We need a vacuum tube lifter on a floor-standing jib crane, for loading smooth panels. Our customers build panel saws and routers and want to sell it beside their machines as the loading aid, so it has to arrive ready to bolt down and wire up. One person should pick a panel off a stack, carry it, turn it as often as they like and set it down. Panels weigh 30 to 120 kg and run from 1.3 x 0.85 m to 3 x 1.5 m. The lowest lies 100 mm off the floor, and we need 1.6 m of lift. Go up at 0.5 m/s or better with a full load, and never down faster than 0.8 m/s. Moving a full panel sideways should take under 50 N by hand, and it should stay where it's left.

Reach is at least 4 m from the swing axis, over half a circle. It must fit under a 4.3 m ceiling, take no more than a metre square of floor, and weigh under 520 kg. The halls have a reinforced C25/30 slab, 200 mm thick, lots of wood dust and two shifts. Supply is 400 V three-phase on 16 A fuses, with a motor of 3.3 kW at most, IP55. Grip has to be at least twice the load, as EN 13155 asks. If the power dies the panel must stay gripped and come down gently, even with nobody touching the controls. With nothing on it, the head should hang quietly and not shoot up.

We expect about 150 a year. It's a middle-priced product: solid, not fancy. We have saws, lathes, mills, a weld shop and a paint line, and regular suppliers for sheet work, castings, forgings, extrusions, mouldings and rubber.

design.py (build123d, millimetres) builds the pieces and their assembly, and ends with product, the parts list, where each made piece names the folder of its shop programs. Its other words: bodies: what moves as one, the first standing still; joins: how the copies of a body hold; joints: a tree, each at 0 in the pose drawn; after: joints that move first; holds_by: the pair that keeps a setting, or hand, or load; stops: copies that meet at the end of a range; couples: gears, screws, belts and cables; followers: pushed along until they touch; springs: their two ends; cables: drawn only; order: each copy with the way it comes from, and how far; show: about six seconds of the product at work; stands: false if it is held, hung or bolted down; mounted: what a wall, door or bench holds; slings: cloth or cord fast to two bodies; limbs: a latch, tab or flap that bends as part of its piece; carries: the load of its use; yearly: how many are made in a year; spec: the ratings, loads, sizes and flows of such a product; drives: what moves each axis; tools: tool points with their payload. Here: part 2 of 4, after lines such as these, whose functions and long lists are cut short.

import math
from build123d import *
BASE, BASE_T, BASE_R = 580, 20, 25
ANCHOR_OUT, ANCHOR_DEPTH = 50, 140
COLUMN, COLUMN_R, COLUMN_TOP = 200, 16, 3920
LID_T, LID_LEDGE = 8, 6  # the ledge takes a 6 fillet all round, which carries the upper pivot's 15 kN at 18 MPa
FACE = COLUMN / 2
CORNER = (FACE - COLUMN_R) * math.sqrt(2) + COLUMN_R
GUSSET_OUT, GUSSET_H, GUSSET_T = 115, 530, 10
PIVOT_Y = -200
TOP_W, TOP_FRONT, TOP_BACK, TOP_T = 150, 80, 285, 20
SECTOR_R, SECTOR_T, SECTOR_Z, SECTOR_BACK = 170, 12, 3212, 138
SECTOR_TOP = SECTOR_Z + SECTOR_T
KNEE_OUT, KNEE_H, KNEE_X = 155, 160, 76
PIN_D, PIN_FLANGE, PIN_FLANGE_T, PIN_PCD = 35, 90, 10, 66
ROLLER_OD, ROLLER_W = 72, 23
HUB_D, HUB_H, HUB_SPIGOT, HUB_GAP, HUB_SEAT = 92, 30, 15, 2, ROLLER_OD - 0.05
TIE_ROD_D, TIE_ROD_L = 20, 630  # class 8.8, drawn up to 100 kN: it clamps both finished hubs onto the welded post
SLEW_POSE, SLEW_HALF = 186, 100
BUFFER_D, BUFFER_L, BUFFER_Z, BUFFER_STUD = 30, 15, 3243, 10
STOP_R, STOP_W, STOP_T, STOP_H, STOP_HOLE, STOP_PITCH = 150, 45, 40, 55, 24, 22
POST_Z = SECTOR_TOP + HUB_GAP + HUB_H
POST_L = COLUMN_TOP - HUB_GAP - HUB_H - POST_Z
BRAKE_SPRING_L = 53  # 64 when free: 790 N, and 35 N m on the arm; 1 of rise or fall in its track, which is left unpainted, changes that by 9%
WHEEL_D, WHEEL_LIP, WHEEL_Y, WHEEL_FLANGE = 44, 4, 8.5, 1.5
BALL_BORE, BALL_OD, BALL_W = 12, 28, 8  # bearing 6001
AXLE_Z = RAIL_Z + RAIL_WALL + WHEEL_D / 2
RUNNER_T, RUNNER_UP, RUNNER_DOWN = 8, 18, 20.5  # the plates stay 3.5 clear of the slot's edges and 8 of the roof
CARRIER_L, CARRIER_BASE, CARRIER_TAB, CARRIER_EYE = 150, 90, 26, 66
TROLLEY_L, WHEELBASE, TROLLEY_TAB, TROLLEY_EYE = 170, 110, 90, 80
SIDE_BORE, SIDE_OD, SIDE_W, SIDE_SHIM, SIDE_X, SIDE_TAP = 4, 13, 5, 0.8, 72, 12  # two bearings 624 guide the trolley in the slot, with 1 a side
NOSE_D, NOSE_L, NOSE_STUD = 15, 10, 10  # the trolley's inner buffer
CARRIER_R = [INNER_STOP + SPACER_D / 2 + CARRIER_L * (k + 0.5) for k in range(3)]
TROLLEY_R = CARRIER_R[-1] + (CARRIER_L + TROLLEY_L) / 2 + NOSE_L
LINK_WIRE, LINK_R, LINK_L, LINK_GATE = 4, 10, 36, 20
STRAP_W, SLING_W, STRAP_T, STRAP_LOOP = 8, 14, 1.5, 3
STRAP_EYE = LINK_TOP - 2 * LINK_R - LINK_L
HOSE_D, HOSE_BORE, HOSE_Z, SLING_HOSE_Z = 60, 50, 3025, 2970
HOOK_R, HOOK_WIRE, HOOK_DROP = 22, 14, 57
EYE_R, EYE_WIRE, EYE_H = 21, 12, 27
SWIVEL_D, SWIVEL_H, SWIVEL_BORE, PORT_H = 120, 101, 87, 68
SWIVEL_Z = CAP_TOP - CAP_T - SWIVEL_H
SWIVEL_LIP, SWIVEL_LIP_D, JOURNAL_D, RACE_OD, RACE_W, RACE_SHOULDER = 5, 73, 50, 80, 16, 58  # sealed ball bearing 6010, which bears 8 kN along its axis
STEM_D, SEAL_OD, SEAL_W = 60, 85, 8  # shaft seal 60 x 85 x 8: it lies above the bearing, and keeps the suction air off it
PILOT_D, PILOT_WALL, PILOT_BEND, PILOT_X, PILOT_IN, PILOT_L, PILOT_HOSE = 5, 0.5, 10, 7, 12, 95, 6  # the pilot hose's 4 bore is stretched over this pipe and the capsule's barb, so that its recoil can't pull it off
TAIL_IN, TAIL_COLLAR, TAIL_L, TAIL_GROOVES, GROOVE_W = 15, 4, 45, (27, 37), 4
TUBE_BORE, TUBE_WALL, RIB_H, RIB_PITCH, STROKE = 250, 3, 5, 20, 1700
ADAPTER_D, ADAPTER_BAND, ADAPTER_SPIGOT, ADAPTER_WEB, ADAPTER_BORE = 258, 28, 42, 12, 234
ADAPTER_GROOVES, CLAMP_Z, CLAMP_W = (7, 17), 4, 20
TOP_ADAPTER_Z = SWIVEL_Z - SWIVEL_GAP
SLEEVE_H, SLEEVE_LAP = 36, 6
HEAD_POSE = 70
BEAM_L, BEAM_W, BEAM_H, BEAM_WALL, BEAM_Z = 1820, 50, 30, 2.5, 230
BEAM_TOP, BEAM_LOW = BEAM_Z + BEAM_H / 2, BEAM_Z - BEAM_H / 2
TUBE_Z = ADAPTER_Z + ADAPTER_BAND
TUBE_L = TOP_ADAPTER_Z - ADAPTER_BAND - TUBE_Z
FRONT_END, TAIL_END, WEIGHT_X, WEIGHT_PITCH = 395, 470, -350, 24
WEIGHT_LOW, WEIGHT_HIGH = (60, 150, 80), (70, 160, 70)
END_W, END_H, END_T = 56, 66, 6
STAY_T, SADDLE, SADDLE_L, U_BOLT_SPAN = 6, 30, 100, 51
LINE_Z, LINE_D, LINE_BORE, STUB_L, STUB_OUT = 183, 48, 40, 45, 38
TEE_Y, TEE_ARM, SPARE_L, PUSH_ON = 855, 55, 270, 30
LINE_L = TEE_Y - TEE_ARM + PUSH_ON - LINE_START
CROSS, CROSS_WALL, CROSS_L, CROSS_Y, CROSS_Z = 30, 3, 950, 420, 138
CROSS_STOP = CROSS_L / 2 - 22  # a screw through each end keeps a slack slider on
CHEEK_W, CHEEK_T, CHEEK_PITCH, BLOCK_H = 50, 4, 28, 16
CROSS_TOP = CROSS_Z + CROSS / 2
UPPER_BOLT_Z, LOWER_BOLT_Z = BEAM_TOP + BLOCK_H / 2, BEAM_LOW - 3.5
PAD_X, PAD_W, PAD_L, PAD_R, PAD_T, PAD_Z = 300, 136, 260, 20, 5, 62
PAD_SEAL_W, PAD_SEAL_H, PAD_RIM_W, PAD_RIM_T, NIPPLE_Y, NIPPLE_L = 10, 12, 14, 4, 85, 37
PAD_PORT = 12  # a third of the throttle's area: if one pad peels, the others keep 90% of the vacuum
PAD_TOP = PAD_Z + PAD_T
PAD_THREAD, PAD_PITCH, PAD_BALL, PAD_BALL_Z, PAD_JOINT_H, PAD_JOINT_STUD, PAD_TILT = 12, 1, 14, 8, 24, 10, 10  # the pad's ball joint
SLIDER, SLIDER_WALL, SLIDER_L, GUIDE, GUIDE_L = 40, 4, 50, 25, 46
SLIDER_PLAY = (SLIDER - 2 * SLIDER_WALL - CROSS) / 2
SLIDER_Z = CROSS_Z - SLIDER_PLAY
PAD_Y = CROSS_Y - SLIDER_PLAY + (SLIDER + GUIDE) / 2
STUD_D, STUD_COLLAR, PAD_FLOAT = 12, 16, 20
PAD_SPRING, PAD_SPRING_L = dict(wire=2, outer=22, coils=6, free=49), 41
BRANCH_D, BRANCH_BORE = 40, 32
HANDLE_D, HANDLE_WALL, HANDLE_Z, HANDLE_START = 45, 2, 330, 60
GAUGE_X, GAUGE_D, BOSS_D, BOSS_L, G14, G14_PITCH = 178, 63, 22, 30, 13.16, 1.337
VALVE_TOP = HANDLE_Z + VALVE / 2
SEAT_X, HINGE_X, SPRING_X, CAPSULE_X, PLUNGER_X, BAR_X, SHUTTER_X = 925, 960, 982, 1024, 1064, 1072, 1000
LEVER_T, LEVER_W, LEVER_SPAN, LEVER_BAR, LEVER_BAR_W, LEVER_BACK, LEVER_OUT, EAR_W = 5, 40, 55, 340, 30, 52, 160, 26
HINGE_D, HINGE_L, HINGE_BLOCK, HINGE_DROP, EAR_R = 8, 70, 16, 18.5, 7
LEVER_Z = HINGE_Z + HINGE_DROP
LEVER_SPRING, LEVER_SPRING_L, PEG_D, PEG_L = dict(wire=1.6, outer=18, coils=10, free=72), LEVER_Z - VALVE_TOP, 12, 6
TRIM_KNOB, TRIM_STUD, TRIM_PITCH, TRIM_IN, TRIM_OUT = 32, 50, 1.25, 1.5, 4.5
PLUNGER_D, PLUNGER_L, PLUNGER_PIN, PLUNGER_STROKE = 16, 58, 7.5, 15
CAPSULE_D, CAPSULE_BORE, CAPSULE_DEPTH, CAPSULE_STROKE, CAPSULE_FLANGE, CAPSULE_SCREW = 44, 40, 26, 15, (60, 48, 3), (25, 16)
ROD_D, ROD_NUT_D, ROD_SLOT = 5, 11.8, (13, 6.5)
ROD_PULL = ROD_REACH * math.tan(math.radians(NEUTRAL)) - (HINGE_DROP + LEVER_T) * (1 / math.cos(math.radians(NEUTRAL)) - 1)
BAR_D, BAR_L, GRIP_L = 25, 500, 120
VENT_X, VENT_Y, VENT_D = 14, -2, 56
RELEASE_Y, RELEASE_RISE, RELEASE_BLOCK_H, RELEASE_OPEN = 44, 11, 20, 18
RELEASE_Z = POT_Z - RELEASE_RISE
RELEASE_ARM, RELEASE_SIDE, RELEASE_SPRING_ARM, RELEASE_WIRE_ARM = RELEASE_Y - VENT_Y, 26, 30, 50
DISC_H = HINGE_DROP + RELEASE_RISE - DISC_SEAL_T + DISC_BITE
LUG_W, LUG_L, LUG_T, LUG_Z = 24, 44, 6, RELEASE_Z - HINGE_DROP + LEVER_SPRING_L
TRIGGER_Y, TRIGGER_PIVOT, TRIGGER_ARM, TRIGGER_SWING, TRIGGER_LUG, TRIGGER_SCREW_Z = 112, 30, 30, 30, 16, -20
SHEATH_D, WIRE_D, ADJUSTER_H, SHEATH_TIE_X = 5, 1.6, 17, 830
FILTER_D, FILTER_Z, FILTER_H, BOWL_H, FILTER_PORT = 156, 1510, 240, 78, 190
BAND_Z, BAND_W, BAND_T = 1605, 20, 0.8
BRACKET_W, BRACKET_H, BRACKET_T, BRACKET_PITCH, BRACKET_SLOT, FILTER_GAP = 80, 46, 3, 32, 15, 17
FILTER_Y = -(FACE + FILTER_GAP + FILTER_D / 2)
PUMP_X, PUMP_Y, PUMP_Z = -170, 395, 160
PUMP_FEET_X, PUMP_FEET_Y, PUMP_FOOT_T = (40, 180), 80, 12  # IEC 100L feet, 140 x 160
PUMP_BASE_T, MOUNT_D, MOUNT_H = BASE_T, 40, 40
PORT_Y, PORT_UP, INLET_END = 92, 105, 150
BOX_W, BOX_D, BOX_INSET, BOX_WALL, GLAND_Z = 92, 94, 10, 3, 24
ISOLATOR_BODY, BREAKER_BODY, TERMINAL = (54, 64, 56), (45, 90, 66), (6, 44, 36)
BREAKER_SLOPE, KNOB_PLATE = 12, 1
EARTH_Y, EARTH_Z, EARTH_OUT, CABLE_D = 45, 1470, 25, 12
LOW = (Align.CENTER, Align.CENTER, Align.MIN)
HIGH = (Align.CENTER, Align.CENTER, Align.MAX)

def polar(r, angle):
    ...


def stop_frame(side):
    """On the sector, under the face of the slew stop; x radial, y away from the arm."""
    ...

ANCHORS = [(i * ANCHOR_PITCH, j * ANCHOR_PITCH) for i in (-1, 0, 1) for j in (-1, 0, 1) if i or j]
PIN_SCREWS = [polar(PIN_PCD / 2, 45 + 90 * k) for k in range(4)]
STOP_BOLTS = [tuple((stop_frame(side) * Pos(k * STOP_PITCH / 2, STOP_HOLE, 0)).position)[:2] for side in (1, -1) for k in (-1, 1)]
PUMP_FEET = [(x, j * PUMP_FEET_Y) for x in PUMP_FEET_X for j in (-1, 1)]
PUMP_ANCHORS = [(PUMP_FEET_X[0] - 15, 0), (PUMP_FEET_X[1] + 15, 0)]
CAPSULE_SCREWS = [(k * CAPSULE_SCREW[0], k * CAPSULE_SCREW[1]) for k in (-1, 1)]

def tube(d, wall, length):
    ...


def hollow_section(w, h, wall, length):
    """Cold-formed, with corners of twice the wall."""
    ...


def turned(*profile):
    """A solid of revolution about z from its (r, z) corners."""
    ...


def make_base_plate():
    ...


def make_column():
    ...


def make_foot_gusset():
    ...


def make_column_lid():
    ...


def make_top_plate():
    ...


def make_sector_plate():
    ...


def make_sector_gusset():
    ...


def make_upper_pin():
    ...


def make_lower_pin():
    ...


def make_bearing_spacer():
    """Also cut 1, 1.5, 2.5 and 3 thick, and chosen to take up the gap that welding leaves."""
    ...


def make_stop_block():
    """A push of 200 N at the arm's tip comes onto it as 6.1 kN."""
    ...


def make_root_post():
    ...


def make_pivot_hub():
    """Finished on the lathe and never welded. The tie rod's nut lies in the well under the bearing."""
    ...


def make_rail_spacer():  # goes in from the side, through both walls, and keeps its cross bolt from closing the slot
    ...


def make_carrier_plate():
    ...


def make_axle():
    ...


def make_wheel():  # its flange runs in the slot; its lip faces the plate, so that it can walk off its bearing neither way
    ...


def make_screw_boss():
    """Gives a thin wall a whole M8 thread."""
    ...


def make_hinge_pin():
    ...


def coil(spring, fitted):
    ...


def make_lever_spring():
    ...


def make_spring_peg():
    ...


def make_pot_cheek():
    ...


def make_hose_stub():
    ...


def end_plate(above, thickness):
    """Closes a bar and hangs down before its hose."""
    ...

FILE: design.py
def make_beam_end():
    return end_plate(0, END_T)


def make_stay_plate():
    return end_plate(HANDLE_Z - HANDLE_D / 2 - BEAM_TOP - 9, STAY_T)


def make_saddle_tube():
    with BuildPart() as part:
        add(hollow_section(SADDLE, SADDLE, CROSS_WALL, SADDLE_L))
        with Locations(*[Plane((0, 0, (SADDLE_L + k * U_BOLT_SPAN) / 2), z_dir=(0, 1, 0)) for k in (-1, 1)]):
            Hole(3.5)
    return part.part


def make_lower_weight():
    with BuildPart() as part:
        Box(*WEIGHT_LOW, align=LOW)
        with GridLocations(0, WEIGHT_PITCH, 1, 2):
            Hole(4.5)
    return part.part


def make_upper_weight():
    with BuildPart() as part:
        Box(*WEIGHT_HIGH, align=LOW)
        with GridLocations(0, WEIGHT_PITCH, 1, 2):
            Cylinder(4, 24, align=LOW, mode=Mode.SUBTRACT)
    return part.part


def make_hose_plug():
    """Shuts a spare branch."""
    r = LINE_BORE / 2
    return turned((0, -PUSH_ON), (r - 2, -PUSH_ON), (r, 3 - PUSH_ON), (r, 0), (LINE_D / 2 - 1, 0), (LINE_D / 2 - 1, 8), (LINE_D / 2 - 3, 10), (0, 10))


def make_cross_arm():
    with BuildPart() as part:
        add(hollow_section(CROSS, CROSS, CROSS_WALL, CROSS_L))
        with Locations(*[Plane((0, 0, CROSS_L / 2 + k * CROSS_STOP), z_dir=(1, 0, 0)) for k in (-1, 1)]):
            Hole(3.3)
    return part.part


CHEEK_BOLTS = [(-CHEEK_PITCH / 2, UPPER_BOLT_Z), (CHEEK_PITCH / 2, UPPER_BOLT_Z), (0, LOWER_BOLT_Z)]


def make_hanger_cheek():
    with BuildPart() as part:
        with BuildSketch() as outline:
            Polygon((-CROSS / 2 + 3, 0), (CROSS / 2 - 3, 0), (CHEEK_W / 2, BEAM_LOW - CROSS_TOP), (CHEEK_W / 2, BEAM_TOP + BLOCK_H + 2 - CROSS_TOP),
                    (-CHEEK_W / 2, BEAM_TOP + BLOCK_H + 2 - CROSS_TOP), (-CHEEK_W / 2, BEAM_LOW - CROSS_TOP), align=None)
            fillet(outline.vertices().group_by(Axis.Y)[-1], 4)
            with Locations(*[(y, z - CROSS_TOP) for y, z in CHEEK_BOLTS]):
                Circle(3.3, mode=Mode.SUBTRACT)
        extrude(amount=CHEEK_T)
    return part.part


def make_hanger_block():
    """Rides on the beam; shorter than the beam is wide, so that the cheeks squeeze."""
    with BuildPart() as part:
        Box(CHEEK_W, BLOCK_H, BEAM_W - 1, align=LOW)
        with GridLocations(CHEEK_PITCH, 0, 2, 1):
            Hole(3.3)
    return part.part


def make_pad_slider():
    with BuildPart() as part:
        add(hollow_section(SLIDER, SLIDER, SLIDER_WALL, SLIDER_L))
        with Locations(Plane((0, -SLIDER / 2, SLIDER_L / 2), z_dir=(0, -1, 0))):
            Hole(4.5, SLIDER / 2)
    return part.part


def make_pad_guide():
    with BuildPart() as part:
        Box(GUIDE, GUIDE, GUIDE_L, align=LOW)
        Hole(STUD_D / 2)
    return part.part


def make_pad_plate():
    with BuildPart() as part:
        with BuildSketch():
            RectangleRounded(PAD_W, PAD_L, PAD_R)
            Circle(PAD_THREAD / 2, mode=Mode.SUBTRACT)
            with Locations((0, NIPPLE_Y)):
                Circle(PAD_PORT / 2, mode=Mode.SUBTRACT)
        extrude(amount=PAD_T)
    return part.part


def pad_frame(width, height):
    with BuildPart() as part:
        with BuildSketch():
            RectangleRounded(PAD_W, PAD_L, PAD_R)
            RectangleRounded(PAD_W - 2 * width, PAD_L - 2 * width, PAD_R - width, mode=Mode.SUBTRACT)
        extrude(amount=height)
    return part.part


def make_pad_seal():
    return pad_frame(PAD_SEAL_W, PAD_SEAL_H)


def make_pad_rim():
    """Stiffens the plate's edge over the seal."""
    return pad_frame(PAD_RIM_W, PAD_RIM_T)


STUD_SHOULDER = PAD_SPRING_L + GUIDE_L
STUD_TOP = STUD_SHOULDER + 13


def pad_stud_blank():
    r, collar = STUD_D / 2 - 0.05, PAD_SPRING_L - PAD_FLOAT
    return turned((0, 0), (STUD_COLLAR / 2 - 0.5, 0), (STUD_COLLAR / 2, 0.5), (STUD_COLLAR / 2, collar), (r, collar), (r, STUD_SHOULDER),
                  (4, STUD_SHOULDER), (4, STUD_TOP - 0.5), (3.5, STUD_TOP), (0, STUD_TOP))


def make_pad_stud():
    with BuildPart() as part:
        add(pad_stud_blank())
        Cylinder(4, PAD_JOINT_STUD + 3, align=LOW, mode=Mode.SUBTRACT)  # M8 for the ball joint
    return part.part


def make_pad_nipple():
    return tube(BRANCH_BORE, 2, NIPPLE_L)


def make_pad_spring():
    return coil(PAD_SPRING, PAD_SPRING_L)


# ---- Bought: fasteners
ACROSS_FLATS = {5: 8, 6: 10, 8: 13, 10: 16, 12: 18, 16: 24, 20: 30}


def shank(d, length):
    return turned((0, -length), (d / 2 - 0.1 * d, -length), (d / 2, 0.1 * d - length), (d / 2, 0), (0, 0))


def cap_screw(d, length):
    head, key = {3: (5.5, 2.5), 4: (7, 3), 5: (8.5, 4), 6: (10, 5), 8: (13, 6), 10: (16, 8)}[d]
    with BuildPart() as part:
        add(shank(d, length))
        add(turned((0, 0), (head / 2, 0), (head / 2, 0.9 * d), (head / 2 - 0.1 * d, d), (0, d)))
        with BuildSketch(Plane.XY.offset(d)):
            RegularPolygon(key / 2, 6, major_radius=False)
        extrude(amount=-0.55 * d, mode=Mode.SUBTRACT)
    return part.part


def hexagon(across, height):
    r = across / 2
    with BuildPart() as part:
        with BuildSketch():
            RegularPolygon(r, 6, major_radius=False)
        extrude(amount=height)
        add(turned((0, 0), (0.98 * r, 0), (1.2 * r, 0.13 * r), (1.2 * r, height - 0.13 * r), (0.98 * r, height), (0, height)), mode=Mode.INTERSECT)
    return part.part


def hex_bolt(d, length):
    with BuildPart() as part:
        add(shank(d, length))
        add(hexagon(ACROSS_FLATS[d], {6: 4, 8: 5.3, 10: 6.4}[d]))
    return part.part


def nut(d, height, collar=0):
    with BuildPart() as part:
        add(hexagon(ACROSS_FLATS[d], height))
        if collar:
            Cylinder(0.47 * ACROSS_FLATS[d], height + collar, align=LOW)
        Hole(d / 2)
    return part.part


def washer(inside, outside, thickness):
    return tube(outside, (outside - inside) / 2, thickness)


def e_clip(groove, outside, thickness):
    with BuildPart() as part:
        with BuildSketch():
            Circle(outside / 2)
            Circle(groove / 2, mode=Mode.SUBTRACT)
            Rectangle(outside, 0.84 * groove, align=(Align.MIN, Align.CENTER), mode=Mode.SUBTRACT)
        extrude(amount=thickness)
    return part.part


def make_star_knob():
    with BuildPart() as part:
        add(turned((3, 0), (6, 0), (6, 8), (14, 11), (14, 18), (12, 20), (0, 20), (0, 13), (3, 13)))
        with PolarLocations(16, 7):
            Cylinder(4.5, 20, align=LOW, mode=Mode.SUBTRACT)
    return part.part


def make_trim_knob():
    """Star knob with a stud; its hub's face is the origin."""
    r = TRIM_KNOB / 2
    with BuildPart() as part:
        add(turned((0, 0), (7.5, 0), (7.5, 8), (r, 11), (r, 18), (r - 2, 20), (0, 20)))
        with PolarLocations(r + 2, 7):
            Cylinder(5, 20, align=LOW, mode=Mode.SUBTRACT)
        add(shank(8, TRIM_STUD))
    return part.part


def make_weld_stud():
    return turned((0, 0), (3.75, 0), (3.75, 0.8), (3, 0.8), (3, 19.5), (2.5, 20), (0, 20))


def make_lever_plunger():
    """The pin's tip, fully out, is the origin."""
    r, pin, chamber = PLUNGER_D / 2, PLUNGER_PIN / 2 + 0.05, PLUNGER_STROKE + 8
    return turned((pin, PLUNGER_STROKE), (r - 1.5, PLUNGER_STROKE), (r, PLUNGER_STROKE + 1.5), (r, PLUNGER_STROKE + PLUNGER_L), (0, PLUNGER_STROKE + PLUNGER_L),
                  (0, chamber + 4 + PLUNGER_STROKE), (5.05, chamber + 4 + PLUNGER_STROKE), (5.05, chamber), (pin, chamber))


def make_plunger_pin():
    r, collar = PLUNGER_PIN / 2, PLUNGER_STROKE + 8
    with BuildPart() as part:
        add(turned((0, r), (r, r), (r, collar), (5, collar), (5, collar + 4), (0, collar + 4)))
        with Locations((0, 0, r)):
            Sphere(r)
    return part.part


CAPSULE_FLOOR, PISTON_T, BARB_Z, BARB_L = 2 - CAPSULE_DEPTH, 3, -CAPSULE_DEPTH - 6, 16
ROD_TOP = LEVER_Z - VALVE_TOP + LEVER_T + 12


def make_capsule():
    """Its flange lies on the box, on sealant; its hose barb is inside."""
    length, width, thick = CAPSULE_FLANGE
    r, bore, rod, roof = CAPSULE_D / 2, CAPSULE_BORE / 2, ROD_D / 2 + 0.05, CAPSULE_FLOOR + PISTON_T + CAPSULE_STROKE
    with BuildPart() as part:
        with BuildSketch():
            RectangleRounded(length, width, 5)
            with Locations(*CAPSULE_SCREWS):
                Circle(2.25, mode=Mode.SUBTRACT)
        extrude(amount=thick)
        add(turned((0, BARB_Z - 4), (4, BARB_Z - 4), (4, -CAPSULE_DEPTH), (r - 1, -CAPSULE_DEPTH), (r, 1 - CAPSULE_DEPTH), (r, thick), (r - 4, thick + 3), (6, thick + 3), (6, thick + 8), (0, thick + 8)))
        with Locations(Plane((0, 0, BARB_Z), z_dir=(-1, 0, 0))):
            Cylinder(PILOT_D / 2, BARB_L, align=LOW)
            Cylinder(1.25, BARB_L, align=LOW, mode=Mode.SUBTRACT)
        with Locations((0, 0, BARB_Z - 2)):
            Cylinder(2, CAPSULE_FLOOR - BARB_Z + 2, align=LOW, mode=Mode.SUBTRACT)
        add(turned((0, CAPSULE_FLOOR), (bore, CAPSULE_FLOOR), (bore, roof), (rod, roof), (rod, thick + 8), (0, thick + 8)), mode=Mode.SUBTRACT)
    return part.part


def make_capsule_rod():
    low, r = CAPSULE_FLOOR + ROD_PULL, CAPSULE_BORE / 2 - 0.1
    return turned((0, low), (r, low), (r, low + PISTON_T), (ROD_D / 2, low + PISTON_T), (ROD_D / 2, ROD_TOP), (0, ROD_TOP))


def make_rod_nut():
    with BuildPart() as part:
        add(nut(ROD_D, 5, 2))
        add(washer(ROD_D, ROD_NUT_D, 1))
    return part.part


def make_trigger_bracket():
    """Clamps the handlebar, whose axis is y; the cable leaves toward -y. The button on top frees the blade."""
    reach = TRIGGER_PIVOT + TRIGGER_ARM
    with BuildPart() as part:
        with BuildSketch() as outline:
            Polygon((0, -8), (0, 8), (-reach - 8, 8), (-reach - 8, -22), (8 - reach, -22), (-TRIGGER_PIVOT, -12), align=None)
            fillet(outline.vertices().group_by(Axis.X)[0], 4)
        extrude(amount=7, both=True)
        with Locations((10 - TRIGGER_PIVOT, -9, 0)):
            Box(reach, 30, 6.4, align=(Align.MAX, Align.MIN, Align.CENTER), mode=Mode.SUBTRACT)
        with Locations((-TRIGGER_PIVOT, 0, 0)):
            Cylinder(2.5, 16)
        with Locations((-TRIGGER_PIVOT - TRIGGER_ARM / 2, -4, 7)):
            Cylinder(5, 6, align=LOW)
        with Locations(Plane((-reach, -22, 0), z_dir=(0, -1, 0))):
            Cylinder(4.5, 12, align=LOW)
            Cylinder(WIRE_D / 2 + 0.5, 30, mode=Mode.SUBTRACT)
            with Locations((0, 0, 4)):
                Cylinder(SHEATH_D / 2 + 0.1, 8, align=LOW, mode=Mode.SUBTRACT)
        Box(TRIGGER_LUG, 16, 5 - TRIGGER_SCREW_Z, align=HIGH)
        with Locations(Plane((0, 0, 0), z_dir=(0, 1, 0))):
            Cylinder(BAR_D / 2 + 4, 16)
            Cylinder(BAR_D / 2, 30, mode=Mode.SUBTRACT)
        Box(1.5, 20, 30, align=HIGH, mode=Mode.SUBTRACT)  # the collar's slit
        with Locations(Plane((0, 0, TRIGGER_SCREW_Z), z_dir=(1, 0, 0))):
            Cylinder(2, TRIGGER_LUG, mode=Mode.SUBTRACT)
            Cylinder(2.25, TRIGGER_LUG, align=LOW, mode=Mode.SUBTRACT)
    return part.part


def make_trigger():
    """About its pivot."""
    with BuildPart() as part:
        with BuildSketch() as outline:
            Polygon((0, -7), (0, 7), (-22, 14), (-36, 40), (-52, 112), (-62, 110), (-46, 36), (-38, -7), align=None)
            fillet(outline.vertices().filter_by(lambda v: v.X < 0), 4)
            Circle(7)
            Circle(2.55, mode=Mode.SUBTRACT)
        extrude(amount=3, both=True)
    return part.part


def make_cable_adjuster():
    """Hollow screw with its lock ring."""
    seat, wire = SHEATH_D / 2 + 0.1, WIRE_D / 2 + 0.5
    return turned((wire, -10), (3, -10), (3, 0), (5.5, 0), (5.5, 3), (4, 3), (4, ADJUSTER_H), (seat, ADJUSTER_H), (seat, ADJUSTER_H - 8), (wire, ADJUSTER_H - 8))


def make_cable_nipple():
    return washer(WIRE_D, 8, 9)


def make_pad_socket():
    with BuildPart() as part:
        add(shank(PAD_THREAD, PAD_T))
        add(hexagon(22, 7))
        add(turned((0, 0), (10.5, 0), (10.5, PAD_BALL_Z + 3), (8, PAD_BALL_Z + 4.5), (0, PAD_BALL_Z + 4.5)))
        with Locations((0, 0, PAD_BALL_Z)):
            Sphere(PAD_BALL / 2 + 0.03, mode=Mode.SUBTRACT)
    return part.part


def make_pad_ball():
    """Its hexagon seats the pad's spring."""
    with BuildPart() as part:
        with Locations((0, 0, PAD_BALL_Z)):
            Sphere(PAD_BALL / 2)
            Cylinder(4, PAD_JOINT_H + PAD_JOINT_STUD - PAD_BALL_Z, align=LOW)
        with Locations((0, 0, PAD_JOINT_H - 5)):
            add(hexagon(24, 5))
    return part.part


def make_brake_spring():
    return washer(10.5, 19.5, BRAKE_SPRING_L)


def make_earth_lug():
    with BuildPart() as part:
        with BuildSketch():
            Circle(6)
            Rectangle(5, 11, align=(Align.CENTER, Align.MAX))
            Circle(3.2, mode=Mode.SUBTRACT)
        extrude(amount=0.8)
        with Locations(Plane((0, -9, 3), z_dir=(0, -1, 0))):
            Cylinder(2.9, 10, align=LOW)
            Cylinder(2.1, 10, align=LOW, mode=Mode.SUBTRACT)
    return part.part


def make_grease_nipple():
    with BuildPart() as part:
        add(shank(6, 5.5))
        add(hexagon(7, 3))
        add(turned((0, 3), (2.2, 3), (2.2, 5.5), (3.25, 7), (2.2, 10), (0, 10)))
    return part.part


def make_slot_nut():
    with BuildPart() as part:
        add(turned((25, 0), (30.5, 0), (35, 3), (35, 10), (31, 10), (31, 14), (25, 14)))
        with PolarLocations(35, 4):
            Box(5, 6, 22, mode=Mode.SUBTRACT)
    return part.part


def make_u_bolt():
    with BuildPart() as part:
        with BuildLine(Plane.YZ):
            FilletPolyline((-U_BOLT_SPAN / 2, -64), (-U_BOLT_SPAN / 2, U_BOLT_SPAN / 2), (U_BOLT_SPAN / 2, U_BOLT_SPAN / 2), (U_BOLT_SPAN / 2, -64), radius=U_BOLT_SPAN / 2 - 0.01)
        with BuildSketch(Plane((0, -U_BOLT_SPAN / 2, -64))):
            Circle(3)
        sweep()
    return part.part


def make_buffer():
    with BuildPart() as part:
        add(shank(8, BUFFER_STUD))
        add(turned((0, 0), (BUFFER_D / 2, 0), (BUFFER_D / 2, BUFFER_L - 3), (BUFFER_D / 2 - 3, BUFFER_L), (0, BUFFER_L)))
    return part.part


def make_trolley_buffer():
    with BuildPart() as part:
        add(shank(SIDE_BORE, NOSE_STUD))
        Cylinder(NOSE_D / 2, NOSE_L, align=LOW)
    return part.part


def make_pump_mount():
    return turned((0, -9), (4, -9), (4, 0), (MOUNT_D / 2, 0), (MOUNT_D / 2 - 3, MOUNT_H / 2), (MOUNT_D / 2, MOUNT_H), (4, MOUNT_H), (4, MOUNT_H + 23), (0, MOUNT_H + 23))


def make_tube_plug():
    with BuildPart() as part:
        with BuildSketch():
            RectangleRounded(CROSS, CROSS, 2 * CROSS_WALL)
        extrude(amount=4)
        with BuildSketch():
            RectangleRounded(CROSS - 2 * CROSS_WALL, CROSS - 2 * CROSS_WALL, CROSS_WALL)
            Rectangle(18, 18, mode=Mode.SUBTRACT)
        extrude(amount=-12)
    return part.part


def make_grip():
    bore = BAR_D / 2 - 0.4
    return turned((bore, 0), (18, 0), (18, 4), (15.5, 7), (16.5, GRIP_L / 2), (15.5, GRIP_L - 2), (13, GRIP_L + 4), (0, GRIP_L + 4), (0, GRIP_L), (bore, GRIP_L))


# ---- Bought: bearings and seals
def make_roller_outer():
    return turned((29, 0), (ROLLER_OD / 2 - 1, 0), (ROLLER_OD / 2, 1), (ROLLER_OD / 2, ROLLER_W - 1), (ROLLER_OD / 2 - 1, ROLLER_W), (29, ROLLER_W), (29, ROLLER_W - 2), (31.5, ROLLER_W / 2), (29, 2))


def make_roller_inner():
    return turned((PIN_D / 2, 0), (23, 0), (23, 2), (28.95, 2), (31.45, ROLLER_W / 2), (28.95, ROLLER_W - 2), (23, ROLLER_W - 2), (23, ROLLER_W), (PIN_D / 2, ROLLER_W))


def make_swivel_outer():
    r, inner = RACE_OD / 2, RACE_SHOULDER / 2 + 1.05
    return turned((inner, 1), (35, 1), (35, 0), (r - 1, 0), (r, 1), (r, RACE_W - 1), (r - 1, RACE_W), (35, RACE_W), (35, RACE_W - 1), (inner, RACE_W - 1),
                  (inner, RACE_W / 2 + 3), (inner - 2, RACE_W / 2), (inner, RACE_W / 2 - 3))


def make_swivel_inner():
    bore, r = JOURNAL_D / 2, RACE_SHOULDER / 2 + 1
    return turned((bore, 0), (r, 0), (r, RACE_W / 2 - 3), (r - 2, RACE_W / 2), (r, RACE_W / 2 + 3), (r, RACE_W), (bore, RACE_W))


def make_shaft_seal():
    """Its open side faces down, toward the room's pressure."""
    r, outer, back = STEM_D / 2 - 0.2, SEAL_OD / 2, SEAL_W - 2
    return turned((r + 1, SEAL_W), (outer, SEAL_W), (outer, 0), (outer - 2, 0), (outer - 2, back), (r + 2.5, back), (r + 2.5, 1.5), (r + 0.6, 1.5), (r, 3), (r + 1, 5))


def o_ring(bore, cord):
    with BuildPart() as part:
        Torus((bore + cord) / 2, cord / 2)
    return part.part


# ---- Bought: hook, links and straps
def make_hook():
    """Clevis hook; its bowl is centred on the origin."""
    with BuildPart() as part:
        with BuildSketch(Plane.XY):
            with Locations((HOOK_R, 0)):
                Circle(HOOK_WIRE / 2)
        revolve(axis=Axis.Y, revolution_arc=270)
        with Locations((HOOK_R, 0, -0.5)):
            Cone(HOOK_WIRE / 2 - 0.3, 4, 3, align=LOW)
        with Locations((-2, 0, HOOK_R - 4)):
            Cylinder(6, 14, align=LOW)
        with BuildSketch(Plane.XZ) as clevis:
            with Locations((0, HOOK_R + 8)):
                Rectangle(22, HOOK_DROP - HOOK_R + 3, align=(Align.CENTER, Align.MIN))
            fillet(clevis.vertices().group_by(Axis.Y)[-1], 10)
            with Locations((0, HOOK_DROP)):
                Circle(5.1, mode=Mode.SUBTRACT)
        extrude(amount=11, both=True)
        with Locations((0, 0, HOOK_DROP - 19)):
            Box(30, RUNNER_T + 1, 40, align=LOW, mode=Mode.SUBTRACT)
    return part.part


def make_hook_latch():
    """Sprung against the inside of the tip."""
    inside, top = HOOK_R - HOOK_WIRE / 2, HOOK_R + 8
    with BuildPart() as part:
        with BuildSketch(Plane.XZ):
            Polygon((inside, 0), (10, top), (8.5, top), (inside - 1.5, 0), align=None)
        extrude(amount=4, both=True)
    return part.part


def make_eye_bolt():
    with BuildPart() as part:
        add(shank(12, 30))
        add(turned((0, 0), (15, 0), (15, 4), (9, 10), (0, 10)))
        with Locations(Plane((0, 0, EYE_H + 0.2), z_dir=(1, 0, 0))):
            Torus(EYE_R - 0.2, EYE_WIRE / 2)
    return part.part


def make_snap_link():
    with BuildPart() as part:
        with BuildLine(Plane.YZ):
            low = -LINK_R - LINK_L
            ThreePointArc((-LINK_R, -LINK_R), (0, 0), (LINK_R, -LINK_R))
            Line((LINK_R, -LINK_R), (LINK_R, low))
            ThreePointArc((LINK_R, low), (0, low - LINK_R), (-LINK_R, low))
            Line((-LINK_R, low), (-LINK_R, -LINK_R - LINK_GATE))
        with BuildSketch(Plane((0, -LINK_R, -LINK_R))):
            Circle(LINK_WIRE / 2)
        sweep()
        with Locations((0, -LINK_R, -LINK_R - LINK_GATE / 2)):
            Cylinder(1.2, LINK_GATE + 2)  # the sprung gate
    return part.part


def strap(eye, drop, width, open_legs):
    """A loop of webbing, hitched round its hanger and led round the hose; its legs lie together, or open in a V."""
    ring = HOSE_D / 2 + 2
    with BuildPart() as part:
        with BuildSketch(Plane.XZ):
            for grow, mode in ((STRAP_T, Mode.ADD), (0, Mode.SUBTRACT)):
                Circle(eye + grow, mode=mode)
                with Locations((0, -drop)):
                    Circle(ring + grow, mode=mode)
                if open_legs:
                    fork = 2 * grow - eye - 2.5 * STRAP_T
                    Polygon((-1 - grow, fork), (-ring - grow, -drop), (ring + grow, -drop), (1 + grow, fork), align=None, mode=mode)
                elif grow:
                    Rectangle(4 * STRAP_T, drop, align=(Align.CENTER, Align.MAX))
        extrude(amount=width / 2, both=True)
    return part.part


def make_column_tie():
    with BuildPart() as part:
        with BuildSketch():
            for grow, mode in ((1.8, Mode.ADD), (0, Mode.SUBTRACT)):
                a = FACE + grow
                with BuildSketch(mode=mode) as loop:
                    Polygon((-a, -a), (a, -a), (a, a), (-a, a), (-a - CABLE_D - 2, 0), align=None)
                    fillet(loop.vertices(), COLUMN_R + grow)
        extrude(amount=9)
        with Locations((FACE + 1, -FACE / 2, 4.5)):
            Box(9, 12, 14, align=(Align.MIN, Align.CENTER, Align.CENTER))  # its head
    return part.part


def make_sheath_tie():
    """Round the handle and the release cable, which lies on its x side."""
    with BuildPart() as part:
        with BuildSketch():
            for grow, mode in ((1.2, Mode.ADD), (0, Mode.SUBTRACT)):
                r, peak = HANDLE_D / 2 + grow, HANDLE_D / 2 + SHEATH_D + 1.5 + 1.3 * grow
                x, y = polar(r, math.degrees(math.acos(r / peak)))
                Circle(r, mode=mode)
                Polygon((x, -y), (peak, 0), (x, y), align=None, mode=mode)
        extrude(amount=2.4, both=True)
    return part.part


def make_hose_tie():
    """Round a bar and the hose beneath it; the hose's axis is the origin."""
    with BuildPart() as part:
        with BuildSketch():
            for grow, mode in ((1.5, Mode.ADD), (0, Mode.SUBTRACT)):
                with BuildSketch(mode=mode) as loop:
                    with Locations((0, -LINE_D / 2 - grow)):
                        Rectangle(BEAM_W + 2 * grow, BEAM_TOP - LINE_Z + LINE_D / 2 + 2 * grow, align=(Align.CENTER, Align.MIN))
                    fillet(loop.vertices().group_by(Axis.Y)[-1], 2 * BEAM_WALL + grow)
                    fillet(loop.vertices().group_by(Axis.Y)[0], LINE_D / 2 + grow)
        extrude(amount=3.8, both=True)
    return part.part


# ---- Bought: lift tube and hoses
def make_lift_tube():
    r, cuff = TUBE_BORE / 2, ADAPTER_SPIGOT - 6
    ribs = round((TUBE_L - 2 * cuff) / RIB_PITCH)
    inside = [(r, 0), *[(r + RIB_H * (k % 2), cuff + (TUBE_L - 2 * cuff) * k / (2 * ribs)) for k in range(2 * ribs + 1)], (r, TUBE_L)]
    return turned(*[(x + TUBE_WALL, z) for x, z in inside], *inside[::-1])


def make_tube_sleeve():
    """Slid over the clamp once that is tight; its lip is stretched over the adapter."""
    band, lip, cuff, top = ADAPTER_D / 2, ADAPTER_D / 2 - 2.7, TUBE_BORE / 2 + TUBE_WALL, SLEEVE_H - SLEEVE_LAP
    with BuildPart() as part:
        add(turned((lip, -SLEEVE_LAP), (band + 4, -SLEEVE_LAP), (band + 7, 2), (band + 7, top - 3), (cuff + 5, top), (cuff, top), (cuff, top - 6), (cuff + 1.6, top - 6),
                   (cuff + 1.6, 4), (cuff, 4), (cuff, 0), (lip, 0)))
        with Locations((cuff + 1, 0, 14)):
            Box(8, 26, 16, mode=Mode.SUBTRACT)  # for the clamp's screw
    return part.part


def make_tube_clamp():
    d = TUBE_BORE + 2 * TUBE_WALL
    with BuildPart() as part:
        add(washer(d, d + 2, CLAMP_W))
        with Locations((d / 2 + 2.5, 0, CLAMP_W / 2)):
            Box(4, 24, 14)
    return part.part


def hose_clip(d):
    with BuildPart() as part:
        add(washer(d, d + 1.2, 9))
        with Locations((d / 2 + 2.2, 0, 4.5)):
            Box(4, 8, 9)
            Cylinder(1.9, 18, rotation=(90, 0, 0))
    return part.part


def hose(points, start, end, outside, inside, rib, pitch):
    first, last, start, end = Vector(points[0]), Vector(points[-1]), Vector(start), Vector(end)
    cuff = PUSH_ON + 6
    route = Edge.make_spline([first + start * cuff, *map(Vector, points[1:-1]), last - end * cuff], tangents=[start, end], scale=False)
    count = 2 * round(route.length / pitch)
    stations = [(first, start, 0), *[(route @ (k / count), route % (k / count), k % 2) for k in range(count + 1)], (last, end, 0)]
    planes, across = [], Plane(first, z_dir=start).x_dir
    for at, heading, _ in stations:
        across = (across - heading * across.dot(heading)).normalized()
        planes.append(Plane(at, across, heading))
    with BuildPart() as part:
        add(Solid.make_loft([Wire.make_circle(outside / 2 - rib * dip, p) for p, (_, _, dip) in zip(planes, stations)], ruled=True), clean=False)
        way_in = [planes[0].offset(-1), *planes[1:-1:2], planes[-1].offset(1)]
        add(Solid.make_loft([Wire.make_circle(inside / 2, p) for p in way_in], ruled=True), clean=False, mode=Mode.SUBTRACT)
    return part.part


NIPPLE_TOP = PAD_TOP + NIPPLE_L


BRANCH_ROUTES = {1: [(125, 830, 205), (185, 755, 290), (232, 670, 400), (277, 595, 445), (315, 540, 395), (308, 535, 260)],
                 -1: [(-190, 840, 192), (-310, 790, 240), (-378, 712, 315), (-366, 630, 380), (-325, 560, 360), (-303, 538, 250)]}


def make_branch_hose(side):
    """From the tee, up and over, down to the pad."""
    route = [(side * (TEE_ARM - PUSH_ON), TEE_Y, LINE_Z), *BRANCH_ROUTES[side], (side * PAD_X, PAD_Y + NIPPLE_Y, NIPPLE_TOP - PUSH_ON)]
    return hose(route, (side, 0, 0), (0, 0, -1), BRANCH_D, BRANCH_BORE, 1.8, 15)


FILTER_OUT = FILTER_D / 2 + 45
INLET = (PUMP_X + INLET_END - PUSH_ON, PUMP_Y - PORT_Y, PUMP_Z + PORT_UP)


def make_pump_hose():
    """From the filter's side across the column's face, round its foot and into the blower."""
    route = [(FILTER_OUT - PUSH_ON, FILTER_Y, FILTER_Z + FILTER_PORT), (195, -190, 1660), (220, -188, 1520), (182, -180, 1280), (110, -170, 1070), (20, -162, 850), (-68, -175, 630),
           (-156, -178, 430), (-228, -125, 270), (-280, -20, 190), (-258, 115, 260), (-170, 205, 390), (-40, 255, 450), (65, 290, 420), (92, 302, 335), (50, 303, 275), INLET]
    return hose(route, (1, 0, 0), (-1, 0, 0), HOSE_D, HOSE_BORE, 2, 20)


def make_hose_cuff():
    return turned((HOSE_BORE / 2, 0), (HOSE_D / 2, 0), (HOSE_D / 2, 34), (HOSE_D / 2 + 2, 38), (HOSE_D / 2 + 2, 55), (HOSE_BORE / 2, 55))


def make_tee():
    with BuildPart() as part:
        for wall, mode in ((0, Mode.ADD), (2.5, Mode.SUBTRACT)):
            Cylinder(BRANCH_BORE / 2 - wall, 2 * TEE_ARM, rotation=(0, 90, 0), mode=mode)
            Sphere(LINE_BORE / 2 + 2 - 1.4 * wall, rotation=(0, 0, 45), mode=mode)
            with Locations(Plane((0, 0, 0), z_dir=(0, -1, 0))):
                Cylinder(LINE_BORE / 2 - wall, TEE_ARM, align=LOW, mode=mode)
    return part.part


def make_gauge():
    with BuildPart() as part:
        add(shank(G14, 12))
        Box(14, 14, 14, align=LOW)
        with Locations(Plane((-10, 0, 12 + GAUGE_D / 2), z_dir=(1, 0, 0))):
            add(turned((0, 0), (GAUGE_D / 2 - 3, 0), (GAUGE_D / 2, 3), (GAUGE_D / 2, 22), (GAUGE_D / 2 + 2, 22), (GAUGE_D / 2 + 2, 28), (GAUGE_D / 2 - 2, 28), (GAUGE_D / 2 - 2, 26), (0, 26)))
    return part.part


# ---- Bought: filter
def make_filter_housing():
    r = FILTER_D / 2
    ribs = [p for z in (22, 36, 50, 64, 168) for p in ((r, z), (r + 2, z + 2), (r + 2, z + 5), (r, z + 7))]
    with BuildPart() as part:
        add(turned((r - 3, 0), (r + 8, 0), (r + 8, 8), (r, 10), *ribs, (r, FILTER_H - 6), (r - 6, FILTER_H), (HOSE_BORE / 2, FILTER_H), (HOSE_BORE / 2, FILTER_H + 45),
                   (22, FILTER_H + 45), (22, FILTER_H - 4), (r - 7, FILTER_H - 4), (r - 3, FILTER_H - 8)))
        with Locations(Plane((r - 8, 0, FILTER_PORT), z_dir=(1, 0, 0))):
            Cylinder(HOSE_BORE / 2, FILTER_OUT - r + 8, align=LOW)
            Cylinder(22, 2 * (FILTER_OUT - r + 8), align=(Align.CENTER, Align.CENTER, Align.CENTER), mode=Mode.SUBTRACT)
    return part.part


def make_filter_bowl():
    r = FILTER_D / 2
    with BuildPart() as part:
        add(turned((0, -BOWL_H), (r - 18, -BOWL_H), (r - 6, 5 - BOWL_H), (r + 1, 18 - BOWL_H), (r + 3, -10), (r + 8, -8), (r + 8, 0), (r - 3, 0), (r - 3, 19 - BOWL_H),
                   (r - 18, 4 - BOWL_H), (0, 4 - BOWL_H)))
        with Locations((42, 0, -BOWL_H)):
            Cylinder(14, 12, align=HIGH)  # dust cap
    return part.part


def make_filter_element():  # pleated paper, 5 um
    with BuildPart() as part:
        with BuildSketch():
            Polygon(*[polar(56 - 12 * (k % 2), 6 * k) for k in range(60)], align=None)
            Circle(34, mode=Mode.SUBTRACT)
        extrude(amount=FILTER_H + BOWL_H - 8)
    return part.part

def make_filter_band():
    """Worm-drive clamp round the housing and through the bracket."""
    with BuildPart() as part:
        with BuildSketch():
            for grow, mode in ((BAND_T, Mode.ADD), (0, Mode.SUBTRACT)):
                r, x, y = FILTER_D / 2 + grow, BRACKET_W / 2 + grow, FILTER_D / 2 + FILTER_GAP - BRACKET_SLOT + grow
                tx, ty = polar(r, math.degrees(math.atan2(y, x) - math.acos(r / math.hypot(x, y))))
                Circle(r, mode=mode)
                Polygon((tx, ty), (x, y), (-x, y), (-tx, ty), align=None, mode=mode)
        extrude(amount=BAND_W / 2, both=True)
        with PolarLocations(FILTER_D / 2 + 3.5, 1, 290):
            Box(6, 16, 14)
            Cylinder(2.5, 34, rotation=(90, 0, 0))
    return part.part


def make_filter_catch():
    r = FILTER_D / 2 + 8
    with BuildPart() as part:
        with BuildSketch(Plane.XZ):
            Polygon((r - 4, 9), (r, 8), (r, -8), (r - 4.5, -9.8), (r - 4, -11.5), (r + 1, -12), (r - 2, -44), (r + 3, -52), (r + 5, -51), (r + 1, -43), (r + 5, -10), (r + 2, 11), (r - 4, 11), align=None)
        extrude(amount=5, both=True)
    return part.part


# ---- Bought: two-stage side channel blower, 3.3 kW. Its axis is z, from the motor's flange toward the fan; y is up.
CHANNELS, CHANNEL_R, MOTOR_BOX_Y, MOTOR_BOX_Z = (-36, -94), 112, 100, 90


def make_blower_housing():
    with BuildPart() as part:
        add(turned((0, -134), (40, -134), (48, -122), (95, -122), (115, -130), (135, -122), (145, -100), (145, -72), (149, -72), (149, -58), (145, -58), (145, -28), (135, -8), (115, 0), (0, 0)))
        for side in (1, -1):
            with Locations((side * PORT_Y, PORT_UP, -118)):
                Cylinder(35, 228, align=LOW)
        with Locations((-PORT_Y, PORT_UP, 0)):
            Cylinder(HOSE_BORE / 2, INLET_END, align=LOW)
        with Locations(Plane((-PORT_Y, PORT_UP, 30), z_dir=(0, 1, 0))):
            Cylinder(22, 50, align=LOW)
            Cylinder(16.6, 50, align=LOW, mode=Mode.SUBTRACT)  # G1 for the relief valve
        for z in CHANNELS:
            with Locations((0, 0, z)):
                Torus(CHANNEL_R, 24, mode=Mode.SUBTRACT)
                Cylinder(CHANNEL_R, 12, mode=Mode.SUBTRACT)
        Cylinder(15.2, 104, align=HIGH, mode=Mode.SUBTRACT)
        for side, z in zip((-1, 1), CHANNELS):
            with Locations((side * PORT_Y, PORT_UP, z)):
                Cylinder(21, 300 if side < 0 else 200, align=LOW, mode=Mode.SUBTRACT)
        with Locations((PORT_Y, PORT_UP, 100)), PolarLocations(14, 8):
            Cylinder(4.5, 20, align=LOW, mode=Mode.SUBTRACT)  # the silencer's outlet
    return part.part


def make_blower_motor():
    """Finned frame with end shields, feet and terminal box."""
    with BuildPart() as part:
        add(turned((0, 0), (97, 0), (97, 14), (82, 16), (82, 250), (0, 250)))
        with BuildSketch(Plane.XY.offset(18)):
            with PolarLocations(88, 30):
                Rectangle(16, 3)
        extrude(amount=210)
        for side in (1, -1):
            with Locations((side * 74, PUMP_FOOT_T / 2 - 100, sum(PUMP_FEET_X) / 2)):
                Box(48, PUMP_FOOT_T, 176)
            with Locations((side * 56, -74, sum(PUMP_FEET_X) / 2)):
                Box(12, 40, 176)
        with BuildSketch(Plane((0, 78, MOTOR_BOX_Z), (1, 0, 0), (0, 1, 0))):
            RectangleRounded(96, 104, 10)
        extrude(amount=70)
        with Locations(Plane((0, MOTOR_BOX_Y, MOTOR_BOX_Z), (1, 0, 0), (0, 1, 0))):
            Box(84, 92, 44, align=LOW, mode=Mode.SUBTRACT)
            Box(56, 36, 14, align=LOW)  # terminal board with six studs
            with GridLocations(20, 22, 3, 2):
                Cylinder(2.5, 26, align=LOW)
        with Locations(Plane((0, 148, MOTOR_BOX_Z), z_dir=(0, 1, 0))):
            add(hexagon(24, 18))
            Cylinder(CABLE_D / 2 + 0.1, 40, mode=Mode.SUBTRACT)
        add(turned((0, 0), (15.2, 0), (15.2, 4), (31, 4), (31, 20), (75, 20), (75, 228), (31, 228), (31, 244), (15.2, 244), (15.2, 250), (0, 250)), mode=Mode.SUBTRACT)
        for z, x in PUMP_FEET:
            with Locations(Plane((x, -101, z), z_dir=(0, 1, 0))):
                Cylinder(4.5, 13, align=LOW, mode=Mode.SUBTRACT)
                with Locations((0, 0, 13)):
                    Cylinder(13, 45, align=LOW, mode=Mode.SUBTRACT)
    return part.part


def make_blower_stator():
    return turned((46, 65), (50, 65), (50, 35), (70, 35), (70, 65), (75, 65), (75, 185), (70, 185), (70, 215), (50, 215), (50, 185), (46, 185))


def make_blower_rotor():  # shaft, cage rotor, two impellers and the cooling fan
    with BuildPart() as part:
        add(turned((0, -102), (15, -102), (15, 20), (18, 20), (18, 65), (45.5, 65), (45.5, 185), (18, 185), (18, 228), (15, 228), (15, 270), (82, 270), (82, 274), (22, 274), (22, 320), (0, 320)))
        for z in CHANNELS:
            with Locations((0, 0, z)):
                Cylinder(104, 10)
                with PolarLocations(CHANNEL_R, 24):
                    Box(30, 2.5, 26)
        with Locations((0, 0, 294)), PolarLocations(51, 7):
            Box(60, 3, 42)
    return part.part


def make_blower_cowl():
    with BuildPart() as part:
        add(turned((82, 232), (102, 232), (102, 322), (96, 344), (82, 358), (68, 362), (68, 360), (0, 360), (0, 357), (80, 355.5), (94, 343), (100, 322), (100, 236), (82, 236)))
        with BuildSketch(Plane.XY.offset(350)):
            for inner in (16, 28, 40, 52):
                with BuildSketch():
                    Circle(inner + 8)
                    Circle(inner, mode=Mode.SUBTRACT)
            with PolarLocations(0, 4, angular_range=180):
                Rectangle(140, 3.5, mode=Mode.SUBTRACT)
        extrude(amount=15, mode=Mode.SUBTRACT)
    return part.part


def make_relief_valve():
    with BuildPart() as part:
        add(shank(33.2, 14))
        add(hexagon(41, 12))
        add(turned((0, 12), (18, 12), (18, 50), (10, 56), (0, 56)))
    return part.part


# ---- Bought: switchgear. The back lies on z = 0; y is up.
def enclosure(height, z0, z1, knob=False, earth=False, slope=0):
    """A base with an M20 gland at each end, or, from z0 up, its lid, whose ends may slope."""
    corners = GridLocations(BOX_W - 2 * BOX_INSET, height - 2 * BOX_INSET, 2, 2).locations
    with BuildPart() as part:
        with BuildSketch(Plane.XY.offset(z0)):
            RectangleRounded(BOX_W, height, 8)
        extrude(amount=z1 - z0)
        if z0:
            chamfer(part.edges().group_by(Axis.Z)[-1], 3)
        with BuildSketch(Plane.XY.offset(z0 or BOX_WALL)):
            Rectangle(BOX_W - 2 * BOX_WALL, height - 2 * BOX_WALL)
            with Locations(*corners):
                RectangleRounded(2 * BOX_INSET - 4, 2 * BOX_INSET - 4, 1, mode=Mode.SUBTRACT)
        extrude(amount=z1 - z0 - BOX_WALL, mode=Mode.SUBTRACT)
        for side in (1, -1) if slope else ():
            for inset, mode in ((BOX_WALL, Mode.ADD), (0, Mode.SUBTRACT)):
                end = height / 2 - inset
                with BuildSketch(Plane.YZ):
                    Polygon((side * end, z1 - 2.5 * slope), (side * (height / 2 - inset / 3), z1 - inset / 3), (side * (end - slope), z1 - inset / 3), align=None)
                extrude(amount=BOX_W / 2 - 3 * inset, both=True, mode=mode)
        if slope:
            with Locations((0, 0, z1)):
                Box(BOX_W - 28, BOX_W - 28, KNOB_PLATE, align=LOW)  # the knob's plate
        with Locations(*corners):
            Hole(2.75)
            with Locations((0, 0, 6)):
                Cylinder(5, 2 * BOX_D, align=LOW, mode=Mode.SUBTRACT)
        if knob:
            Hole(4.2)
        for side in () if z0 else (1, -1):
            with Locations(Plane((0, side * height / 2, GLAND_Z), z_dir=(0, side, 0))):
                add(hexagon(22, 14))
                Cylinder(CABLE_D / 2 + 0.1, 30, mode=Mode.SUBTRACT)
        if earth:
            with Locations(Plane((-EARTH_OUT, height / 2, GLAND_Z), z_dir=(0, 1, 0))):
                add(hexagon(15, 10))  # M12 gland
                Cylinder(2.1, 22, mode=Mode.SUBTRACT)
    return part.part


def switch_body(size, spindle=BOX_D):
    """Three poles, with their terminals at each end, and the spindle up to the knob."""
    w, length, high = size
    with BuildPart() as part:
        with Locations((0, 0, BOX_WALL)):
            Box(w, length, high - 20, align=LOW)
            Box(w, length - 26, high, align=LOW)
            Cylinder(4, spindle - BOX_WALL, align=LOW)
        with Locations((0, 0, BOX_WALL + high - 20)), GridLocations(14, length - 13, 3, 2):
            Hole(3.5, 6)
    return part.part


def make_terminals():
    with BuildPart() as part:
        with Locations((0, 0, BOX_WALL)):
            Box(50, 35, 7.5, align=LOW)  # DIN rail
            with GridLocations(TERMINAL[0] + 0.4, 0, 5, 1):
                Box(*TERMINAL, align=LOW)
    return part.part


def make_switch_knob(height):
    with BuildPart() as part:
        add(turned((0, 0), (27, 0), (27, 6), (24, 9), (0, 9)))
        with BuildSketch():
            SlotOverall(50, 12, rotation=90)
        extrude(amount=height)
    return part.part


# ---- Frames
def on(point, direction, across=None):
    """A place whose z points along the direction."""
    return Plane(origin=point, x_dir=across, z_dir=direction).location


X, Y, Z = Vector(1, 0, 0), Vector(0, 1, 0), Vector(0, 0, 1)
FLIP = Rot(180, 0, 0)
PIVOT = Pos(0, PIVOT_Y, 0)
ARM = PIVOT * Rot(0, 0, SLEW_POSE)
HANG = ARM * Pos(TROLLEY_R, 0, 0)
SWIVEL = HANG * Pos(0, 0, SWIVEL_Z) * Rot(0, 0, 90)
HEAD = Pos(HANG.position) * Rot(0, 0, HEAD_POSE)
STEM = HEAD * Pos(0, 0, TOP_ADAPTER_Z)
LEVER = HEAD * Pos(HINGE_X, 0, LEVER_Z)  # under the blade, over the hinge
TRIM = HEAD * Pos(SEAT_X, 0, LEVER_Z)
PLUNGER = HEAD * Pos(PLUNGER_X, 0, LEVER_Z)
CAPSULE = HEAD * Pos(CAPSULE_X, 0, VALVE_TOP)
RELEASE_HINGE = HEAD * on((VENT_X, RELEASE_Y, RELEASE_Z), X, Y)
RELEASE = HEAD * on((VENT_X, RELEASE_Y, RELEASE_Z - HINGE_DROP), -Z, Y)  # like LEVER, but hanging
DISC = RELEASE * Pos(-RELEASE_ARM, 0, -DISC_H)
RELEASE_WIRE = RELEASE * Pos(RELEASE_WIRE_ARM, RELEASE_SIDE, 0)
ADJUSTER = HEAD * Pos(VENT_X + RELEASE_SIDE, RELEASE_Y + RELEASE_WIRE_ARM, LUG_Z + LUG_T)
TRIGGER = HEAD * Pos(BAR_X - TRIGGER_PIVOT, TRIGGER_Y, HANDLE_Z)
SPRING_SEATS = [HEAD * Pos(SPRING_X, 0, VALVE_TOP), RELEASE * Pos(RELEASE_SPRING_ARM, RELEASE_SIDE, -LEVER_SPRING_L)]  # z points to each lever
FILTER = Pos(0, FILTER_Y, FILTER_Z)
PUMP = on((PUMP_X, PUMP_Y, PUMP_Z), X, Y)
STOPS = [PIVOT * Pos(0, 0, SECTOR_TOP) * stop_frame(side) for side in (1, -1)]
HUBS = [ARM * Pos(0, 0, POST_Z + POST_L), ARM * Pos(0, 0, POST_Z) * FLIP]
PINS = [PIVOT * Pos(0, 0, COLUMN_TOP + TOP_T), PIVOT * Pos(0, 0, SECTOR_Z) * FLIP]
AXLE_R = [r + k * base / 2 for r, base in ((TROLLEY_R, WHEELBASE), *[(r, CARRIER_BASE) for r in CARRIER_R]) for k in (-1, 1)]
WHEELS = [ARM * on((r, side * WHEEL_Y, AXLE_Z), side * Y) for r in AXLE_R for side in (1, -1)]
SIDE_ROLLERS = [HANG * Pos(k * SIDE_X, 0, AXLE_Z - RUNNER_DOWN - SIDE_SHIM) * FLIP for k in (-1, 1)]
ENDS = [HEAD, HEAD * Rot(0, 0, 180)]  # y points to each end of the beam
BRANCHES = [HEAD * Rot(0, 0, angle) for angle in (0, 180, -90, 90)]  # the same, then along the front and tail bars
PADS = [end * Pos(side * PAD_X, PAD_Y, 0) for end in ENDS for side in (1, -1)]
SLIDERS = [end * Pos(side * PAD_X, CROSS_Y - SLIDER_PLAY, SLIDER_Z) for end in ENDS for side in (1, -1)]
CROSS_STOPS = [end * on((side * CROSS_STOP, CROSS_Y, CROSS_Z), Y) for end in ENDS for side in (1, -1)]
CUFFS = [FILTER * Pos(0, 0, FILTER_H + 8), SWIVEL * on((SWIVEL_D / 2 + TAIL_COLLAR + 6, 0, PORT_H), X, Z)]
SADDLE_X = FRONT_END + STAY_T + SADDLE / 2
SADDLE_Z = HANDLE_Z - (HANDLE_D + SADDLE) / 2
BOSS_Z = HANDLE_Z + 17


def column_box(z):
    return on((-FACE, 0, z), -X, -Y)


if __name__ == "__main__":
    anchor, anchor_nut, anchor_washer = turned((0, -ANCHOR_OUT), (8, -ANCHOR_OUT), (8, -1), (7, 0), (0, 0)), nut(16, 14.8), washer(17, 30, 3)
    thin8, thin16, nut8, nut20, lock6, lock8, lock10 = nut(8, 4), nut(16, 8), nut(8, 6.8), nut(TIE_ROD_D, 18), nut(6, 5.2, 1.8), nut(8, 6.8, 2.4), nut(10, 8.4, 3)
    washer6, washer8, large8 = washer(6.4, 12, 1.6), washer(8.4, 16, 1.6), washer(8.4, 24, 2)
    floor_spots = [Pos(x, y, BASE_T) for x, y in ANCHORS] + [Pos(PUMP_X + x, PUMP_Y + y, PUMP_BASE_T) for x, y in PUMP_ANCHORS]
    gusset, knee, hub, spacer, stop_block, buffer = make_foot_gusset(), make_sector_gusset(), make_pivot_hub(), make_bearing_spacer(), make_stop_block(), make_buffer()
    roller_outer, roller_inner, nipple, rail_spacer = make_roller_outer(), make_roller_inner(), make_grease_nipple(), make_rail_spacer()
    carrier, axle, wheel, link = make_carrier_plate(), make_axle(), make_wheel(), make_snap_link()
    ball_inner, ball_outer, wheel_clip = washer(BALL_BORE, 17.1, BALL_W), washer(17.6, BALL_OD, BALL_W), e_clip(8, 16.3, 1)
    side_inner, side_outer, side_shim = washer(SIDE_BORE, 6.9, SIDE_W), washer(7.4, SIDE_OD, SIDE_W), washer(SIDE_BORE + 0.1, 6, SIDE_SHIM)
    hinge_pin, hinge_clip, lever_spring = make_hinge_pin(), e_clip(6, 12, 0.7), make_lever_spring()
    hose_strap = strap(STRAP_LOOP, STRAP_EYE - HOSE_Z, STRAP_W, False)
    tube_clamp, tube_sleeve, screw_boss, peg, cheek, stub, beam_end = make_tube_clamp(), make_tube_sleeve(), make_screw_boss(), make_spring_peg(), make_pot_cheek(), make_hose_stub(), make_beam_end()
    cross_arm, hanger_cheek, hanger_block, tube_plug, grip = make_cross_arm(), make_hanger_cheek(), make_hanger_block(), make_tube_plug(), make_grip()
    slider, guide, pad, pad_seal, stud, pad_nipple, pad_spring = make_pad_slider(), make_pad_guide(), make_pad_plate(), make_pad_seal(), make_pad_stud(), make_pad_nipple(), make_pad_spring()
    pad_rim, pad_socket, pad_ball = make_pad_rim(), make_pad_socket(), make_pad_ball()
    line_hose, spare_hose, tee, plug, hose_tie = washer(LINE_BORE, LINE_D, LINE_L), washer(LINE_BORE, LINE_D, SPARE_L), make_tee(), make_hose_plug(), make_hose_tie()
    right_hose, left_hose, cuff = make_branch_hose(1), make_branch_hose(-1), make_hose_cuff()
    clip40, clip48, clip60 = hose_clip(BRANCH_D), hose_clip(LINE_D), hose_clip(HOSE_D)
    catch, mount, column_tie, motor_bearing = make_filter_catch(), make_pump_mount(), make_column_tie(), washer(30, 62, 16)
    screw = {size: cap_screw(*size) for size in ((3, 8), (4, 8), (4, 16), (5, 12), (6, 10), (6, 12), (6, 25), (6, 40), (6, 45), (8, 20), (8, 100), (8, 110), (10, 22), (10, 30), (10, 80))}
    bolt = {size: hex_bolt(*size) for size in ((6, 70), (8, 25), (8, 70), (8, 90), (8, 130), (10, 35))}
    tube_ends = [HEAD * Pos(0, 0, TUBE_Z), HEAD * Pos(0, 0, TUBE_Z + TUBE_L) * FLIP]

    assembly = Compound(children=[
        # Column
        Pos(0, 0, 0) * make_base_plate(),  # Base plate-1
        Pos(0, 0, BASE_T) * make_column(),  # Column-1
        *[Rot(0, 0, 45 + 90 * k) * Pos(CORNER, GUSSET_T / 2, BASE_T) * Rot(90, 0, 0) * gusset for k in range(4)],  # Foot gusset
        Pos(0, 0, COLUMN_TOP - LID_T) * make_column_lid(),  # Column lid-1
        PIVOT * Pos(0, 0, COLUMN_TOP) * make_top_plate(),  # Top plate-1
        PIVOT * Pos(0, 0, SECTOR_Z) * make_sector_plate(),  # Sector plate-1
        *[on((k * KNEE_X + GUSSET_T / 2, -FACE, SECTOR_Z), -X, -Y) * knee for k in (-1, 1)],  # Sector gusset
        *[Pos(spot.position.X, spot.position.Y, ANCHOR_OUT) * anchor for spot in floor_spots],  # Anchor
        *[spot * anchor_washer for spot in floor_spots],  # Anchor washer
        *[spot * Pos(0, 0, 3) * anchor_nut for spot in floor_spots],  # Anchor nut
        PINS[0] * make_upper_pin(),  # Upper pin-1
        PINS[1] * make_lower_pin(),  # Lower pin-1
        *[PINS[0] * Pos(x, y, PIN_FLANGE_T) * screw[10, 30] for x, y in PIN_SCREWS],  # Upper pin screw
        *[PINS[1] * Pos(x, y, PIN_FLANGE_T) * screw[10, 22] for x, y in PIN_SCREWS],  # Lower pin screw
        *[place * Pos(0, 0, PIN_FLANGE_T) * nipple for place in PINS],  # Grease nipple
        *[place * Pos(0, 0, HUB_H) * spacer for place in HUBS],  # Bearing spacer
        *[place * Pos(0, 0, HUB_H - ROLLER_W) * roller_inner for place in HUBS],  # Pivot inner ring
        *[place * stop_block for place in STOPS],  # Stop block
        *[place * on((0, 0, BUFFER_Z - SECTOR_TOP), -Y) * buffer for place in STOPS],  # Slew buffer
        *[PIVOT * Pos(x, y, SECTOR_TOP + STOP_H) * screw[10, 80] for x, y in STOP_BOLTS],  # Stop bolt
        *[PIVOT * Pos(x, y, SECTOR_Z) * FLIP * lock10 for x, y in STOP_BOLTS],  # Stop nut
        # Arm
        ARM * Pos(0, 0, POST_Z) * make_root_post(),  # Root post-1
        *[place * hub for place in HUBS],  # Pivot hub
        HUBS[0] * Pos(0, 0, (TIE_ROD_L - POST_L) / 2) * shank(TIE_ROD_D, TIE_ROD_L),  # Tie rod-1
